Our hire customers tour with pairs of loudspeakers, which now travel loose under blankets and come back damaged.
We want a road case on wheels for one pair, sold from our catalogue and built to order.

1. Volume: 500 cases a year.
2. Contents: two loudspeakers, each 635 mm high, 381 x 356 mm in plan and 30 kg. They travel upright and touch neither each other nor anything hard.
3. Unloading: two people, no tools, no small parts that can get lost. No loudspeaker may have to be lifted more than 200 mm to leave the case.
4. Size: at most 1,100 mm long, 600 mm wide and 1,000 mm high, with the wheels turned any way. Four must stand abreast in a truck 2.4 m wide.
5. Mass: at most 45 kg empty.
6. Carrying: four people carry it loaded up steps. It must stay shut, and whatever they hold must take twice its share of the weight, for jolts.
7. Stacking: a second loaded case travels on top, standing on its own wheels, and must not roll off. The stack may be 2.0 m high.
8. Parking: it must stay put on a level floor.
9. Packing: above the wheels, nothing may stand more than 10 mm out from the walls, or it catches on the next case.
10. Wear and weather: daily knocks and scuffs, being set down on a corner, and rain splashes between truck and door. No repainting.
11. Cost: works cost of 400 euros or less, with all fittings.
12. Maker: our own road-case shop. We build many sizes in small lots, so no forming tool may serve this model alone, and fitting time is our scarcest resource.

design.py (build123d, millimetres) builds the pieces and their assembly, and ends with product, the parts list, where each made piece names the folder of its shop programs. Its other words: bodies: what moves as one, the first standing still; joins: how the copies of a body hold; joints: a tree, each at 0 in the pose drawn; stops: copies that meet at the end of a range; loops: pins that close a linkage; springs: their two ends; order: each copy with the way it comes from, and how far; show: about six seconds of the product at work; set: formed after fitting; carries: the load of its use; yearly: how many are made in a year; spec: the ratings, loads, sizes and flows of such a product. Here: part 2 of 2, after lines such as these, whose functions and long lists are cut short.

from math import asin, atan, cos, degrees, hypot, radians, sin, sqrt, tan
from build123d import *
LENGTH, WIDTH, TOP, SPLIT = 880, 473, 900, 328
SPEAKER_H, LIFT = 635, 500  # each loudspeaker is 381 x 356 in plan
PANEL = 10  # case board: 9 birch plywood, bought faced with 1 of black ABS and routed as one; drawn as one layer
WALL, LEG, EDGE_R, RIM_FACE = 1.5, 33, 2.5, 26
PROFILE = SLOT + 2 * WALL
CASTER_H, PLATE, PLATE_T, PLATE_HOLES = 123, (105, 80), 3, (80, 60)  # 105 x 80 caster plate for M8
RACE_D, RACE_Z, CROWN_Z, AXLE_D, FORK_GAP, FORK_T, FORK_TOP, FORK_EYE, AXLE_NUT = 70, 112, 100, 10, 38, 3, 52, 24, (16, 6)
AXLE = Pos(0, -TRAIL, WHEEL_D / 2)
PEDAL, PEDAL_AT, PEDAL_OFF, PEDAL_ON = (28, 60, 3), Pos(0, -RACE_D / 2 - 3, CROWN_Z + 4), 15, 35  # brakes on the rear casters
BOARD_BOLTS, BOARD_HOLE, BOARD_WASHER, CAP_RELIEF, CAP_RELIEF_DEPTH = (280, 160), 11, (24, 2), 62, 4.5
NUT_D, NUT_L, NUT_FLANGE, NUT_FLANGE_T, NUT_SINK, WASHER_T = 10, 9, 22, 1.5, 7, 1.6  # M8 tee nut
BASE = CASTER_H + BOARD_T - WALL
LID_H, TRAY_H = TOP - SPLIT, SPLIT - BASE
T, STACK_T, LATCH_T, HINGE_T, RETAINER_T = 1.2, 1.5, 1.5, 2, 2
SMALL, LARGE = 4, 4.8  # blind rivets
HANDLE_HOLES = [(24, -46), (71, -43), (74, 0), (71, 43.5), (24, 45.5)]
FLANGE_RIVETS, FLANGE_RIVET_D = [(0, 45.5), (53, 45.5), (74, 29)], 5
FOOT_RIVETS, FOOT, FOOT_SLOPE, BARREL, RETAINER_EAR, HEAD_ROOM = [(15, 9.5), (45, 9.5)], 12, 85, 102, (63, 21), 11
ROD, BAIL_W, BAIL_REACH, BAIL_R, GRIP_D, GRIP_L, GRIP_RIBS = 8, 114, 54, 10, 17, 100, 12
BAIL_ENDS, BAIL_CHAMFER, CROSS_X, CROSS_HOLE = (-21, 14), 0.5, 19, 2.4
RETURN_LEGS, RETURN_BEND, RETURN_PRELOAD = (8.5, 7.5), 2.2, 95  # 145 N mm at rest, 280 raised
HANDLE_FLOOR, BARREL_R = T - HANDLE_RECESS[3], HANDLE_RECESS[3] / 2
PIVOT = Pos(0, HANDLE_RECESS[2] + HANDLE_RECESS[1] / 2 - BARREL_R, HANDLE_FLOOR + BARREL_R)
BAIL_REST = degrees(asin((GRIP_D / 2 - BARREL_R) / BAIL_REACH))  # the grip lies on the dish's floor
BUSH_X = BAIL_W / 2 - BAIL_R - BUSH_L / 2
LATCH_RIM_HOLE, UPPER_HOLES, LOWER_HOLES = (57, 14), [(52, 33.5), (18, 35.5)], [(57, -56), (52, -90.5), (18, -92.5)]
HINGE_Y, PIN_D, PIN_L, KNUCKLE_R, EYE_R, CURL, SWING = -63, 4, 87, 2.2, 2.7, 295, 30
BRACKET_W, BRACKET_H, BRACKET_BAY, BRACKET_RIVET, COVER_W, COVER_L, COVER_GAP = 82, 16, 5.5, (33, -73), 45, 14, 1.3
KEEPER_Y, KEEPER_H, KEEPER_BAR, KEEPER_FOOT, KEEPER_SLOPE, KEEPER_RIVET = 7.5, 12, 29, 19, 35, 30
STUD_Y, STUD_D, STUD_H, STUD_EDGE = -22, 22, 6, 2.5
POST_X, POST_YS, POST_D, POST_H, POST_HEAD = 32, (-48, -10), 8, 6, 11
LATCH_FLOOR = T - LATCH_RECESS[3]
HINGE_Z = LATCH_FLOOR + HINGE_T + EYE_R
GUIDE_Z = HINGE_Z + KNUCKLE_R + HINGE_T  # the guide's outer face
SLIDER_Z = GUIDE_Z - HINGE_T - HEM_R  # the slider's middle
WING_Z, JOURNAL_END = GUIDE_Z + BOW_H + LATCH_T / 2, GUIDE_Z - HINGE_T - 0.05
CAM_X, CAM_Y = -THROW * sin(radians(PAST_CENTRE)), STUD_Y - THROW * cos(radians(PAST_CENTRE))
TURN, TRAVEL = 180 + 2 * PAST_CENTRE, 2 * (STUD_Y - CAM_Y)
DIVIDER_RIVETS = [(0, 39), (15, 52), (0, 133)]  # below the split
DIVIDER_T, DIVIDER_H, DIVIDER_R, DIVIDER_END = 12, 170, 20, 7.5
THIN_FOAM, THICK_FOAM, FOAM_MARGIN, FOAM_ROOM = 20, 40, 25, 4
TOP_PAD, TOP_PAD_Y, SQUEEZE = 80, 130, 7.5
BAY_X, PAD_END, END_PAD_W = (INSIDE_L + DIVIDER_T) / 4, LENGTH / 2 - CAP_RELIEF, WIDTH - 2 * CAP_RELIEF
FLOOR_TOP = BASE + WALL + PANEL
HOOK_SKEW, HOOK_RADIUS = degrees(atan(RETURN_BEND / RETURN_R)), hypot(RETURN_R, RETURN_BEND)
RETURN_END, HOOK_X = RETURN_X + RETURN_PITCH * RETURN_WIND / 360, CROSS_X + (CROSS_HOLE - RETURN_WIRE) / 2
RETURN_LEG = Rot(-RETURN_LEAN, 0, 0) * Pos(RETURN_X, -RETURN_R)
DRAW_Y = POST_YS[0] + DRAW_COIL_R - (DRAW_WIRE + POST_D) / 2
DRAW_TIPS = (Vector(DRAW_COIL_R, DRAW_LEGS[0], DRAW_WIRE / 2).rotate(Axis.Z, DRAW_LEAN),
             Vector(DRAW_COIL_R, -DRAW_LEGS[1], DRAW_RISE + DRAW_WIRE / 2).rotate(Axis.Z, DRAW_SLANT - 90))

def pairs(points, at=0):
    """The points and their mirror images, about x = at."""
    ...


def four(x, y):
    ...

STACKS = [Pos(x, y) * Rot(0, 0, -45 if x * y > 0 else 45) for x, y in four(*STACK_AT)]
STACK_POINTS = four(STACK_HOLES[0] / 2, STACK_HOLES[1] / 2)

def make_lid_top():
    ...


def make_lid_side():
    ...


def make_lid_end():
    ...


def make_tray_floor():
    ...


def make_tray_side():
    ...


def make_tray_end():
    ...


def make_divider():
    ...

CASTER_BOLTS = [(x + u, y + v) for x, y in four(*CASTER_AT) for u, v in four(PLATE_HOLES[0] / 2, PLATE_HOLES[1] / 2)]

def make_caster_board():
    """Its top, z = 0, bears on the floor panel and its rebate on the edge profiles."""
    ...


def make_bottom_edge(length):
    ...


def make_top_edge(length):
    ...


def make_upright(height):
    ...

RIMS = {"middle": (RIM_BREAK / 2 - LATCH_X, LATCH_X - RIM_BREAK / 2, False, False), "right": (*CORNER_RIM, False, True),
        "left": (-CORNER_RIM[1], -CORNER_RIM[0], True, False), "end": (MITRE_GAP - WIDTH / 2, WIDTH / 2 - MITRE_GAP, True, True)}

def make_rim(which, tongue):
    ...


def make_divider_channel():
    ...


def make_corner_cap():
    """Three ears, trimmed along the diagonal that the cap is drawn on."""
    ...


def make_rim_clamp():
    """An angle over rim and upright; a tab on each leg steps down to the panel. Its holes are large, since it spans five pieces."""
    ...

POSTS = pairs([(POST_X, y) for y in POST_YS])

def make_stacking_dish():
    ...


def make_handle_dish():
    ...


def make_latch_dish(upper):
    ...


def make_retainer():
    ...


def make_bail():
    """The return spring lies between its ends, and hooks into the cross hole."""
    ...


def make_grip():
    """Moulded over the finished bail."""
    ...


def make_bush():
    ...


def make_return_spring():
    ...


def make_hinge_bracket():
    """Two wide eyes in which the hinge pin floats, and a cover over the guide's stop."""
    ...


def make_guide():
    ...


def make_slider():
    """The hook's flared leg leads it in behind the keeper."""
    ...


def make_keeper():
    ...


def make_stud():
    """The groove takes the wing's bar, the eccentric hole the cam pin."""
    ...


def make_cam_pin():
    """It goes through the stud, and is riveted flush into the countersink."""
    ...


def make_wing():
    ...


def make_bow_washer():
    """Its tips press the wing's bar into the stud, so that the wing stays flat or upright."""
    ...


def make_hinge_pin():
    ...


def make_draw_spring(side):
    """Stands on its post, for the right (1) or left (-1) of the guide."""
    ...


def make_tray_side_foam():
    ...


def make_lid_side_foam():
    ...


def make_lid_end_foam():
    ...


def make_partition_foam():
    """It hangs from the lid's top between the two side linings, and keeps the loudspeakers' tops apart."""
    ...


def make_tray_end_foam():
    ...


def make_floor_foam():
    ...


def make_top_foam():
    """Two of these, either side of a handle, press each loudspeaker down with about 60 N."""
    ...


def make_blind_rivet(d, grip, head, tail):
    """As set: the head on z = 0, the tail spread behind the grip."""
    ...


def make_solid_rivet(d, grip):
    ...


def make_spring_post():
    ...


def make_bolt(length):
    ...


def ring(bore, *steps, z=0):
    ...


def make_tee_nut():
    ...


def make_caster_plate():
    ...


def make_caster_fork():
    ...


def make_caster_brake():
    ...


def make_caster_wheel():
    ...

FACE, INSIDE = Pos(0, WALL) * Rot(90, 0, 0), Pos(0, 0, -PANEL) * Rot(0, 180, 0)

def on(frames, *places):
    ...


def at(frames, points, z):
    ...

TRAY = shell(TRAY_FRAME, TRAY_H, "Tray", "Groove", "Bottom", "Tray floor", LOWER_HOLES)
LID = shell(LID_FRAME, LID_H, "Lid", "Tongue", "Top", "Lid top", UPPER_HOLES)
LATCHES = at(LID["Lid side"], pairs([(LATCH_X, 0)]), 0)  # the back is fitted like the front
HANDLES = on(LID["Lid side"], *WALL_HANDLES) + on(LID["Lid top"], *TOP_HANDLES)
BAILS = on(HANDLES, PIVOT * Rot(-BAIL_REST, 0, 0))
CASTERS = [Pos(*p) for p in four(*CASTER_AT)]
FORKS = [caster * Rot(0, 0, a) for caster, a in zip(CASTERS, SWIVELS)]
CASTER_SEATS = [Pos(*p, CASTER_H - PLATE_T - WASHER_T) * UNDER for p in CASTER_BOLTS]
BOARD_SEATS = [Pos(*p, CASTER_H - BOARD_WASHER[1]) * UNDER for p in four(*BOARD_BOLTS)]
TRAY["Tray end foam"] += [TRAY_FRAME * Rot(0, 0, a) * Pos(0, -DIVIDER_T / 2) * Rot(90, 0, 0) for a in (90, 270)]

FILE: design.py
TRAY |= {
    "Lower latch dish": LATCHES, "Hinge bracket": LATCHES, "Guide": LATCHES, "Slider": LATCHES,
    "Hinge pin": on(LATCHES, Pos(0, HINGE_Y, HINGE_Z) * Rot(0, 90, 0)),
    "Bow washer": at(LATCHES, [(0, STUD_Y)], GUIDE_Z),
    "Wing": at(LATCHES, [(0, STUD_Y)], WING_Z),
    "Stud": at(LATCHES, [(0, STUD_Y)], JOURNAL_END),
    "Cam pin": at(LATCHES, [(CAM_X, CAM_Y)], JOURNAL_END),
    "Left draw spring": at(LATCHES, [(-POST_X, DRAW_Y)], LATCH_FLOOR),
    "Right draw spring": at(LATCHES, [(POST_X, DRAW_Y)], LATCH_FLOOR),
    "Spring post": at(LATCHES, POSTS, LATCH_FLOOR),
    "Bracket rivet": at(LATCHES, pairs([BRACKET_RIVET]), LATCH_FLOOR + HINGE_T),
    "Divider channel": on(TRAY["Tray side"], INSIDE * Rot(0, 0, 90)),
    "Divider rivet": at(TRAY["Tray side"], pairs(DIVIDER_RIVETS), 0),
    "Divider": [Plane.YZ.location * Pos(0, FLOOR_TOP + DIVIDER_H / 2)],
    "Caster board": [Pos(0, 0, BASE + WALL)],
    "Tee nut": [Pos(*p, BASE + WALL - NUT_SINK) for p in CASTER_BOLTS] + [Pos(*p, FLOOR_TOP) for p in four(*BOARD_BOLTS)],
    "Caster plate": CASTERS, "Caster fork": FORKS, "Caster wheel": on(FORKS, AXLE),
    "Caster brake": on(FORKS[2:], PEDAL_AT * Rot(PEDAL_OFF, 0, 0)),
    "Caster bolt": CASTER_SEATS, "Board bolt": BOARD_SEATS,
    "Washer": on(CASTER_SEATS, Pos(0, 0, -WASHER_T)),
    "Board washer": on(BOARD_SEATS, Pos(0, 0, -BOARD_WASHER[1])),
    "Floor foam": [Pos(s * BAY_X, 0, FLOOR_TOP) for s in (-1, 1)],
    "Tray side foam": on(TRAY["Tray side"], INSIDE, Pos(0, 0, -PANEL - THICK_FOAM)),
}
LID["Panel rivet"] += at(HANDLES, pairs(HANDLE_HOLES), T)
LID |= {
    "Upper latch dish": LATCHES, "Keeper": LATCHES,
    "Latch rivet": at(LATCHES, pairs([(KEEPER_RIVET, KEEPER_Y)]), LATCH_FLOOR + LATCH_T),
    "Handle dish": HANDLES, "Retainer": HANDLES, "Bail": BAILS,
    "Grip": at(BAILS, [(0, -BAIL_REACH)], 0),
    "Bush": at(on(HANDLES, PIVOT), pairs([(BUSH_X, 0)]), 0),
    "Return spring": on(HANDLES, PIVOT),
    "Flange rivet": at(HANDLES, pairs(FLANGE_RIVETS), T + RETAINER_T),
    "Foot rivet": at(HANDLES, pairs(FOOT_RIVETS), HANDLE_FLOOR + RETAINER_T),
    "Stacking dish": on(LID["Lid top"], *STACKS),
    "Stack rivet": at(on(LID["Lid top"], *STACKS), STACK_POINTS, STACK_T),
    "Lid side foam": on(LID["Lid side"], INSIDE),
    "Partition foam": on(LID["Lid top"], INSIDE * Rot(0, 0, 90)),
    "Top foam": on(at(LID["Lid top"], four(BAY_X, TOP_PAD_Y), 0), INSIDE),
}


def copies(name, piece):
    return [place * piece for place in TRAY.get(name, []) + LID.get(name, [])]


if __name__ == "__main__":
    assembly = Compound(children=[
        *copies("Groove rim middle", make_rim("middle", tongue=False)),  # Groove rim middle
        *copies("Groove rim left", make_rim("left", tongue=False)),  # Groove rim left
        *copies("Groove rim right", make_rim("right", tongue=False)),  # Groove rim right
        *copies("Groove rim end", make_rim("end", tongue=False)),  # Groove rim end
        *copies("Tongue rim middle", make_rim("middle", tongue=True)),  # Tongue rim middle
        *copies("Tongue rim left", make_rim("left", tongue=True)),  # Tongue rim left
        *copies("Tongue rim right", make_rim("right", tongue=True)),  # Tongue rim right
        *copies("Tongue rim end", make_rim("end", tongue=True)),  # Tongue rim end
        *copies("Tray floor", make_tray_floor()),  # Tray floor
        *copies("Tray side", make_tray_side()),  # Tray side
        *copies("Tray end", make_tray_end()),  # Tray end
        *copies("Lid top", make_lid_top()),  # Lid top
        *copies("Lid side", make_lid_side()),  # Lid side
        *copies("Lid end", make_lid_end()),  # Lid end
        *copies("Bottom side edge", make_bottom_edge(LENGTH)),  # Bottom side edge
        *copies("Bottom end edge", make_bottom_edge(WIDTH)),  # Bottom end edge
        *copies("Top side edge", make_top_edge(LENGTH)),  # Top side edge
        *copies("Top end edge", make_top_edge(WIDTH)),  # Top end edge
        *copies("Tray upright", make_upright(TRAY_H)),  # Tray upright
        *copies("Lid upright", make_upright(LID_H)),  # Lid upright
        *copies("Corner cap", make_corner_cap()),  # Corner cap
        *copies("Rim clamp", make_rim_clamp()),  # Rim clamp
        *copies("Stacking dish", make_stacking_dish()),  # Stacking dish
        *copies("Handle dish", make_handle_dish()),  # Handle dish
        *copies("Retainer", make_retainer()),  # Retainer
        *copies("Bail", make_bail()),  # Bail
        *copies("Grip", make_grip()),  # Grip
        *copies("Bush", make_bush()),  # Bush
        *copies("Return spring", make_return_spring()),  # Return spring
        *copies("Lower latch dish", make_latch_dish(upper=False)),  # Lower latch dish
        *copies("Upper latch dish", make_latch_dish(upper=True)),  # Upper latch dish
        *copies("Keeper", make_keeper()),  # Keeper
        *copies("Hinge bracket", make_hinge_bracket()),  # Hinge bracket
        *copies("Hinge pin", make_hinge_pin()),  # Hinge pin
        *copies("Guide", make_guide()),  # Guide
        *copies("Slider", make_slider()),  # Slider
        *copies("Stud", make_stud()),  # Stud
        *copies("Cam pin", make_cam_pin()),  # Cam pin
        *copies("Wing", make_wing()),  # Wing
        *copies("Bow washer", make_bow_washer()),  # Bow washer
        *copies("Left draw spring", make_draw_spring(-1)),  # Left draw spring
        *copies("Right draw spring", make_draw_spring(1)),  # Right draw spring
        *copies("Spring post", make_spring_post()),  # Spring post
        *copies("Divider", make_divider()),  # Divider
        *copies("Divider channel", make_divider_channel()),  # Divider channel
        *copies("Caster board", make_caster_board()),  # Caster board
        *copies("Caster plate", make_caster_plate()),  # Caster plate
        *copies("Caster fork", make_caster_fork()),  # Caster fork
        *copies("Caster wheel", make_caster_wheel()),  # Caster wheel
        *copies("Caster brake", make_caster_brake()),  # Caster brake
        *copies("Caster bolt", make_bolt(16)),  # Caster bolt
        *copies("Board bolt", make_bolt(30)),  # Board bolt
        *copies("Washer", ring(8.4, (16, WASHER_T))),  # Washer
        *copies("Board washer", ring(8.4, BOARD_WASHER)),  # Board washer
        *copies("Tee nut", make_tee_nut()),  # Tee nut
        *copies("Floor foam", make_floor_foam()),  # Floor foam
        *copies("Top foam", make_top_foam()),  # Top foam
        *copies("Tray side foam", make_tray_side_foam()),  # Tray side foam
        *copies("Lid side foam", make_lid_side_foam()),  # Lid side foam
        *copies("Tray end foam", make_tray_end_foam()),  # Tray end foam
        *copies("Lid end foam", make_lid_end_foam()),  # Lid end foam
        *copies("Partition foam", make_partition_foam()),  # Partition foam
        *copies("Panel rivet", make_blind_rivet(SMALL, T + PANEL, 8, 9)),  # Panel rivet
        *copies("Rim rivet", make_blind_rivet(SMALL, T + PROFILE, 8, 6.5)),  # Rim rivet

        *copies("Corner rivet", make_blind_rivet(SMALL, T + WALL, 8, 6)),  # Corner rivet
        *copies("Cap rivet", make_blind_rivet(LARGE, T + WALL + PANEL, 9.5, 10)),  # Cap rivet
        *copies("Ear rivet", make_blind_rivet(LARGE, T + PANEL, 9.5, 10)),  # Ear rivet
        *copies("Stack rivet", make_blind_rivet(LARGE, STACK_T + PANEL, 9.5, 10)),  # Stack rivet
        *copies("Divider rivet", make_blind_rivet(LARGE, PANEL + WALL, 14, 7.5)),  # Divider rivet
        *copies("Flange rivet", make_solid_rivet(FLANGE_RIVET_D, T + RETAINER_T)),  # Flange rivet
        *copies("Foot rivet", make_solid_rivet(SMALL, T + RETAINER_T)),  # Foot rivet
        *copies("Latch rivet", make_solid_rivet(SMALL, T + LATCH_T)),  # Latch rivet
        *copies("Bracket rivet", make_solid_rivet(SMALL, T + HINGE_T)),  # Bracket rivet
    ])


# ---- The product
def made(material, finish, *names, **more):
    return {n: {"folder": n.lower().replace(" ", "_"), "material": material, "finish": finish, **more} for n in names}


def placed(half, name):
    """The copies of a piece in the tray or the lid, by name."""
    first = len(TRAY.get(name, [])) if half is LID else 0
    return {f"{name}-{first + k}": place for k, place in enumerate(half[name], 1)}


def point(frame, *p):
    return list((frame * Pos(*p)).position)


def way(frame, *v):
    return [round(c, 6) for c in (frame * Pos(*v)).position - frame.position]


def put(half, names, v=(0, 0, 1), travel=30, among=slice(None)):
    """A step for all the copies of each piece that come from the same side."""
    steps = {}
    for name in names:
        for copy, place in list(placed(half, name).items())[among]:
            steps.setdefault((name, *way(place, *v)), []).append(copy)
    return [{"put": group, "from": key[1:], "travel": travel} for key, group in steps.items()]


def nth(name, k, each=1):
    return [f"{name}-{each * (k - 1) + i + 1}" for i in range(each)]


def step(names, frame, *v, travel=30):
    return {"put": names, "from": way(frame, *v), "travel": travel}


def latch_groups(k, f):
    return [
        {"group": f"catch {k}", "steps": [
            {"put": nth("Guide", k)}, step(nth("Slider", k), f, 0, 1, 0, travel=50),
            *[step(nth(name, k), f, 0, 0, 1) for name in ("Bow washer", "Wing", "Stud")], step(nth("Cam pin", k), f, 0, 0, -1),
            step(nth("Hinge bracket", k), f, 0, -1, 0), step(nth("Hinge pin", k), f, 1, 0, 0, travel=90)]},
        {"group": f"sprung dish {k}", "steps": [
            {"put": nth("Lower latch dish", k)}, step(nth("Left draw spring", k) + nth("Right draw spring", k), f, 0, 0, 1), step(nth("Spring post", k, 4), f, 0, 0, 1)]},
        {"group": f"latch {k}", "steps": [
            {"put": nth("Upper latch dish", k)}, step(nth("Keeper", k), f, 0, 0, 1), step(nth("Latch rivet", k, 2), f, 0, 0, 1),
            {"put": [f"@catch {k}"], "path": [way(f, 0, 5, 0), way(f, 0, 0, 30)]}, step([f"@sprung dish {k}"], f, 0, 0, -1),
            step(nth("Bracket rivet", k, 2), f, 0, 0, 1)]}]


def handle_groups(k, f):
    return [
        {"group": f"bail {k}", "steps": [
            {"put": nth("Bail", k)}, step(nth("Grip", k), f, 0, 0, 1),
            *[{"put": [bush], "path": [way(f, sum(BAIL_ENDS) / 2 + s * BUSH_X, 0, 0), way(f, 0, 0, 30)]} for bush, s in zip(nth("Bush", k, 2), (1, -1))],
            step(nth("Return spring", k), BAILS[k - 1], 0, 0, 1)]},
        {"group": f"handle {k}", "steps": [
            {"put": nth("Handle dish", k)}, step([f"@bail {k}"], f, 0, 0, 1), step(nth("Retainer", k), f, 0, 0, 1),
            step(nth("Flange rivet", k, 5) + nth("Foot rivet", k, 4), f, 0, 0, 1)]}]


def shell_steps(half, name, rim, edge, deck):
    """Each profile is pushed on to its panels from the side; then come rims, caps and clamps."""
    front, back = half[f"{name} side"]
    return [
        *[{"group": f"{name} side {k}", "steps": [{"put": nth(f"{name} side", k)}, *[step([upright], f, s, 0, 0) for upright, s in zip(nth(f"{name} upright", k, 2), (-1, 1))]]}
          for k, f in ((1, front), (2, back))],
        {"group": deck, "steps": [{"put": nth(deck, 1)}, *put(half, [f"{edge} side edge", f"{edge} end edge"], (0, -1, 0))]},
        {"put": [f"@{name} side 1"]}, step(nth(f"{name} end", 1, 2), back, 0, 0, 1), step([f"@{name} side 2"], back, 0, 0, 1), step([f"@{deck}"], front, 0, 1, 0),
        *put(half, [f"{rim} rim {which}" for which in RIMS], (0, 0, -1)),
        *put(half, ["Corner cap"], (-1, -1, -1)), *put(half, ["Cap rivet", "Ear rivet"], travel=20),
        *put(half, ["Rim clamp"], (-1, -1, 0)), *put(half, ["Corner rivet"], travel=20)]


def rivet_steps(half, latch_holes, latches):
    """The rim and panel rivets of the latches, or all the others."""
    counts = {"Rim rivet": 2 * len(LATCHES), "Panel rivet": 2 * len(LATCHES) * len(latch_holes)}
    return [each for name, n in counts.items() for each in put(half, [name], travel=20, among=slice(n) if latches else slice(n, None))]


def shell_joins(name, rim, edge, deck):
    glued = []
    for k in (1, 2):
        for n, side in enumerate(("side", "end")):
            board, profile, corner = f"{name} {side}-{k}", f"{edge} {side} edge-{k}", 2 * k - 1 + n
            rims = [f"{rim} rim {which}-{k}" for which in RIMS if (which == "end") == (side == "end")]
            uprights = [f"{name} upright-{corner}", f"{name} upright-{corner % 4 + 1}"]
            glued += [(f"{deck}-1", profile), *[(board, other) for other in (profile, *rims, *uprights)]]
        glued += [(f"{name} end foam-{k}", f"{name} end-{k}")]
    return [[*pair, "glue"] for pair in glued]


EACH_LATCH, EACH_HANDLE = range(1, len(LATCHES) + 1), range(1, len(HANDLES) + 1)
bodies, joints, stops, loops, springs = {"tray": []}, [], [], [], []
OPEN = {f"{joint} {k}": value for joint, value in (("wing", 90), ("cam", TURN), ("swing", SWING)) for k in EACH_LATCH}
for k, f in enumerate(LATCHES, 1):
    bodies |= {f"guide {k}": nth("Guide", k), f"slider {k}": nth("Slider", k), f"wing {k}": nth("Wing", k),
               f"cam {k}": nth("Stud", k) + nth("Cam pin", k) + nth("Bow washer", k)}
    joints += [
        {"name": f"swing {k}", "type": "hinge", "on": "tray", "moves": f"guide {k}", "at": point(f, 0, HINGE_Y, HINGE_Z), "axis": way(f, 1, 0, 0),
         "range": [0, SWING], "after": {f"wing {k}": 90, f"cam {k}": TURN}, "holds_by": [f"Right draw spring-{k}", f"Guide-{k}"]},
        {"name": f"cam {k}", "type": "hinge", "on": f"guide {k}", "moves": f"cam {k}", "at": point(f, 0, STUD_Y, GUIDE_Z), "axis": way(f, 0, 0, 1),
         "range": [0, TURN], "after": {f"wing {k}": 90}, "holds_by": [f"Bow washer-{k}", f"Guide-{k}"]},
        {"name": f"hook {k}", "type": "slide", "on": f"guide {k}", "moves": f"slider {k}", "at": point(f, 0, STUD_Y, SLIDER_Z), "axis": way(f, 0, 1, 0),
         "range": [-0.1, TRAVEL + 0.1]},
        {"name": f"wing {k}", "type": "hinge", "on": f"cam {k}", "moves": f"wing {k}", "at": point(f, 0, STUD_Y, WING_Z), "axis": way(f, -1, 0, 0),
         "range": [0, 180], "holds_by": [f"Bow washer-{k}", f"Wing-{k}"]}]
    loops += [{"between": [f"slider {k}", f"cam {k}"], "type": "slot", "at": point(f, CAM_X, CAM_Y, SLIDER_Z), "axis": way(f, 0, 0, 1), "along": way(f, 1, 0, 0)}]
    stops += [{"joint": f"cam {k}", "at": a, "between": [f"Cam pin-{k}", f"Slider-{k}"]} for a in (0, TURN)]
    stops += [{"joint": f"swing {k}", "at": SWING, "between": [f"Guide-{k}", f"Hinge bracket-{k}"]}]
    for hand, s in (("Left", -1), ("Right", 1)):  # the short leg slides on the knuckle as the guide swings
        long, short = (point(f, s * (POST_X + tip.X), DRAW_Y + tip.Y, LATCH_FLOOR + tip.Z) for tip in DRAW_TIPS)
        springs += [{"copy": f"{hand} draw spring-{k}", "from": ["tray", long], "to": [f"guide {k}", short]}]
for k, f in enumerate(on(HANDLES, PIVOT), 1):
    bodies[f"bail {k}"] = nth("Bail", k) + nth("Grip", k) + nth("Bush", k, 2)
    joints += [{"name": f"handle {k}", "type": "hinge", "on": "lid", "moves": f"bail {k}", "at": point(f, 0, 0, 0), "axis": way(f, -1, 0, 0), "range": [0, 90 - BAIL_REST]}]
    stops += [{"joint": f"handle {k}", "at": 90 - BAIL_REST, "between": [f"Bail-{k}", f"Retainer-{k}"]}]
    springs += [{"copy": f"Return spring-{k}", "from": ["lid", point(f * RETURN_LEG, 0, 0, -RETURN_LEGS[0])],
                 "to": [f"bail {k}", point(BAILS[k - 1], HOOK_X, 0, HOOK_RADIUS - RETURN_BEND - RETURN_LEGS[1])]}]
for k, f in enumerate(FORKS, 1):
    bodies |= {f"fork {k}": nth("Caster fork", k), f"wheel {k}": nth("Caster wheel", k)}
    joints += [{"name": f"swivel {k}", "type": "hinge", "on": "tray", "moves": f"fork {k}", "at": point(f, 0, 0, RACE_Z), "axis": [0, 0, 1]},
               {"name": f"wheel {k}", "type": "hinge", "on": f"fork {k}", "moves": f"wheel {k}", "at": point(f * AXLE, 0, 0, 0), "axis": way(f, 1, 0, 0)}]
for k, f in enumerate(TRAY["Caster brake"], 1):
    bodies[f"brake {k}"] = nth("Caster brake", k)
    joints += [{"name": f"brake {k}", "type": "hinge", "on": f"fork {k + 2}", "moves": f"brake {k}", "at": point(f, 0, 0, 0), "axis": way(f, 1, 0, 0),
                "range": [0, PEDAL_ON - PEDAL_OFF], "holds_by": [f"Caster brake-{k}", f"Caster fork-{k + 2}"]}]
bodies["lid"] = [copy for name in LID if name not in ("Bail", "Grip", "Bush") for copy in placed(LID, name)]
joints.insert(0, {"name": "lid", "type": "slide", "on": "tray", "moves": "lid", "at": [0, 0, SPLIT], "axis": [0, 0, 1], "range": [0, LIFT], "after": OPEN, "comes_out": True, "lifts_off": True})
stops += [{"joint": "lid", "at": 0, "between": ["Tongue rim middle-1", "Groove rim middle-1"]}]

CASTER = "swivel caster 90 x 32, 100 kg, plate 105 x 80"
BLIND = {"finish": "aluminium", "material": "aluminium", "set": True}
product = {
    "name": "Road case for two loudspeakers",
    "yearly": 500,
    "pieces": {
        **made("plywood", "#2b2e33 plastic", "Tray floor", "Tray side", "Tray end", "Lid top", "Lid side", "Lid end"),
        **made("plywood", "black paint", "Divider", "Caster board"),
        **made("aluminium 6063-T6", "aluminium", "Divider channel", *[name for name in TRAY | LID if " rim " in name or name.endswith(("edge", "upright"))]),
        **made("steel DC01", "zinc steel", "Corner cap", "Rim clamp", "Handle dish", "Lower latch dish", "Upper latch dish", "Hinge bracket", "Guide", "Slider"),
        **made("structural steel S355", "zinc steel", "Stacking dish", "Retainer", "Keeper", "Wing", "Hinge pin"),  # sheet in the cold-forming grade S355MC
        **made("steel C45", "zinc steel", "Bail"),
        **made("free-cutting steel 11SMnPb30", "zinc steel", "Stud"),
        **made("mild steel S235", "zinc steel", "Cam pin", set=True),
        **made("stainless spring steel 301", "stainless steel", "Return spring"),
        **made("stainless spring steel 301", "stainless steel", "Bow washer", flexible=True),
        **made("spring steel", "zinc steel", "Left draw spring", "Right draw spring"),
        **made("TPE", "black rubber", "Grip"),
        **made("foam", "#26272a foam", *[name for name in TRAY | LID if name.endswith("foam")]),
        "Panel rivet": {"bought": "peel blind rivet 4 x 18", **BLIND},
        "Rim rivet": {"bought": "blind rivet 4 x 20", **BLIND},
        "Corner rivet": {"bought": "blind rivet 4 x 8", **BLIND},
        **{name: {"bought": "peel blind rivet 4.8 x 18", **BLIND} for name in ("Cap rivet", "Ear rivet", "Stack rivet")},
        "Divider rivet": {"bought": "large-flange blind rivet 4.8 x 16", **BLIND},
        "Flange rivet": {"bought": "RIVET 5x3.2"}, "Foot rivet": {"bought": "RIVET 4x3.2"},
        "Latch rivet": {"bought": "RIVET 4x2.7"}, "Bracket rivet": {"bought": "RIVET 4x3.2"},
        "Spring post": {"bought": "shoulder rivet 8 x 6, tail 4", "finish": "zinc steel", "material": "steel", "set": True},
        "Bush": {"bought": "nylon spacer 8.2 x 15 x 25", "finish": "black plastic", "material": "PA6"},
        "Caster bolt": {"bought": "ISO4017 M8x16"}, "Board bolt": {"bought": "ISO4017 M8x30"}, "Washer": {"bought": "ISO7089 M8"},
        "Board washer": {"bought": "large washer 8.4 x 24 x 2", "finish": "zinc steel", "material": "steel"},
        "Tee nut": {"bought": "pronged tee nut M8 x 9", "finish": "zinc steel", "material": "steel",
                    "threads": [{"male": False, "d": 8, "pitch": 1.25, "from": [0, 0, -NUT_L], "to": [0, 0, NUT_FLANGE_T]}]},
        "Caster plate": {"bought": CASTER, "finish": "zinc steel", "material": "steel", "grams": 250},
        "Caster fork": {"bought": CASTER, "finish": "zinc steel", "material": "steel", "grams": 330},
        "Caster brake": {"bought": CASTER, "finish": "zinc steel", "material": "steel", "grams": 40},
        "Caster wheel": {"bought": CASTER, "finish": "#9b9a9c plastic", "material": "PP", "grams": 200},
    },
    "bodies": bodies,
    "joins": [
        *shell_joins("Tray", "Groove", "Bottom", "Tray floor"), *shell_joins("Lid", "Tongue", "Top", "Lid top"),
        *[[a, b, "glue"] for k in (1, 2) for a, b in (
            (f"Floor foam-{k}", "Tray floor-1"), (f"Lid side foam-{k}", f"Lid side-{k}"), (f"Lid side foam-{k}", "Partition foam-1"),
            (f"Tray end foam-{k + 2}", "Divider-1"), (f"Divider channel-{k}", "Divider-1"),
            *[(foam, f"Tray side-{k}") for foam in nth("Tray side foam", k, 2)])],
        *[[foam, "Lid top-1", "glue"] for foam in placed(LID, "Top foam") | placed(LID, "Partition foam")],
        *[[f"Tee nut-{k}", "Caster board-1" if k <= len(CASTER_BOLTS) else "Tray floor-1", "press"] for k in range(1, len(TRAY["Tee nut"]) + 1)],
        *[[bolt, f"Tee nut-{k}", "glue"] for k, bolt in enumerate(placed(TRAY, "Caster bolt") | placed(TRAY, "Board bolt"), 1)],  # thread locker
        *[[f"Cam pin-{k}", f"Stud-{k}", "stake"] for k in EACH_LATCH],
        *[[f"Grip-{k}", f"Bail-{k}", "overmould"] for k in EACH_HANDLE],
    ],
    "joints": joints, "stops": stops, "loops": loops, "springs": springs,
    "order": [
        *[group for k, f in enumerate(LATCHES, 1) for group in latch_groups(k, f)],
        *[group for k, f in enumerate(HANDLES, 1) for group in handle_groups(k, f)],
        {"group": "board", "steps": [{"put": ["Caster board-1"]}, *put(TRAY, ["Tee nut"], among=slice(len(CASTER_BOLTS)))]},
        {"group": "lid", "steps": [
            *shell_steps(LID, "Lid", "Tongue", "Top", "Lid top"), *put(LID, ["Stacking dish"]),
            *[step([f"@handle {k}"], f, 0, 0, 1) for k, f in enumerate(HANDLES, 1)],
            *rivet_steps(LID, UPPER_HOLES, latches=False), *put(LID, ["Stack rivet", "Lid end foam", "Lid side foam", "Top foam"], travel=20),
            *put(LID, ["Partition foam"], travel=LID_H)]},
        *shell_steps(TRAY, "Tray", "Groove", "Bottom", "Tray floor"), *rivet_steps(TRAY, LOWER_HOLES, latches=False),
        *put(TRAY, ["Divider channel", "Divider rivet"]), *put(TRAY, ["Divider"], (0, 1, 0), 180),
        *put(TRAY, ["Tee nut"], among=slice(len(CASTER_BOLTS), None)), step(["@board"], Pos(), 0, 0, -1),
        *[step(nth("Caster plate", k) + nth("Caster fork", k) + nth("Caster wheel", k) + bodies.get(f"brake {k - 2}", []), Pos(), 0, 0, -1) for k in range(1, 5)],
        *[{"put": [f"{name}-{4 * k + i}" for k in range(4)], "path": [[0, 0, -20], [x, y, 0]]}
          for name in ("Washer", "Caster bolt") for i, (x, y) in enumerate(four(*PLATE_HOLES), 1)],
        *put(TRAY, ["Board washer", "Board bolt"], travel=35),
        *put(TRAY, ["Tray end foam", "Tray side foam"], (0, -1, 0), 170), *put(TRAY, ["Floor foam"], travel=180),
        step(["@lid"], Pos(), 0, 0, 1, travel=60),
        *[step([f"@latch {k}"], f, 0, 0, 1) for k, f in enumerate(LATCHES, 1)],
        *rivet_steps(TRAY, LOWER_HOLES, latches=True), *rivet_steps(LID, UPPER_HOLES, latches=True),
    ],
    "show": [
        {"move": {f"wing {k}": 90 for k in EACH_LATCH}, "seconds": 0.8},
        {"move": {f"cam {k}": TURN for k in EACH_LATCH}, "seconds": 1.4},
        {"move": {f"swing {k}": SWING for k in EACH_LATCH}, "seconds": 0.7},
        {"move": {f"handle {k}": 90 - BAIL_REST for k in EACH_HANDLE}, "seconds": 0.9},
        {"move": {"lid": LIFT}, "seconds": 2.2},
    ],
    # two loudspeakers; a second loaded case on top, which is strapped on a slope
    "carries": [{"on": ["Floor foam-1", "Floor foam-2"], "newtons": 600}, {"on": nth("Stacking dish", 1, 4), "newtons": 1000}],
    "spec": {"size": [883, 476, 902], "grams": 38600, "loads": [{"on": "Grip-1", "newtons": 500, "way": [0, 0, 1]}],
             "work": [{"drive": "cam 1", "by": "hand", "out": "hook 1", "travel": 11, "newtons": 240}]},
}
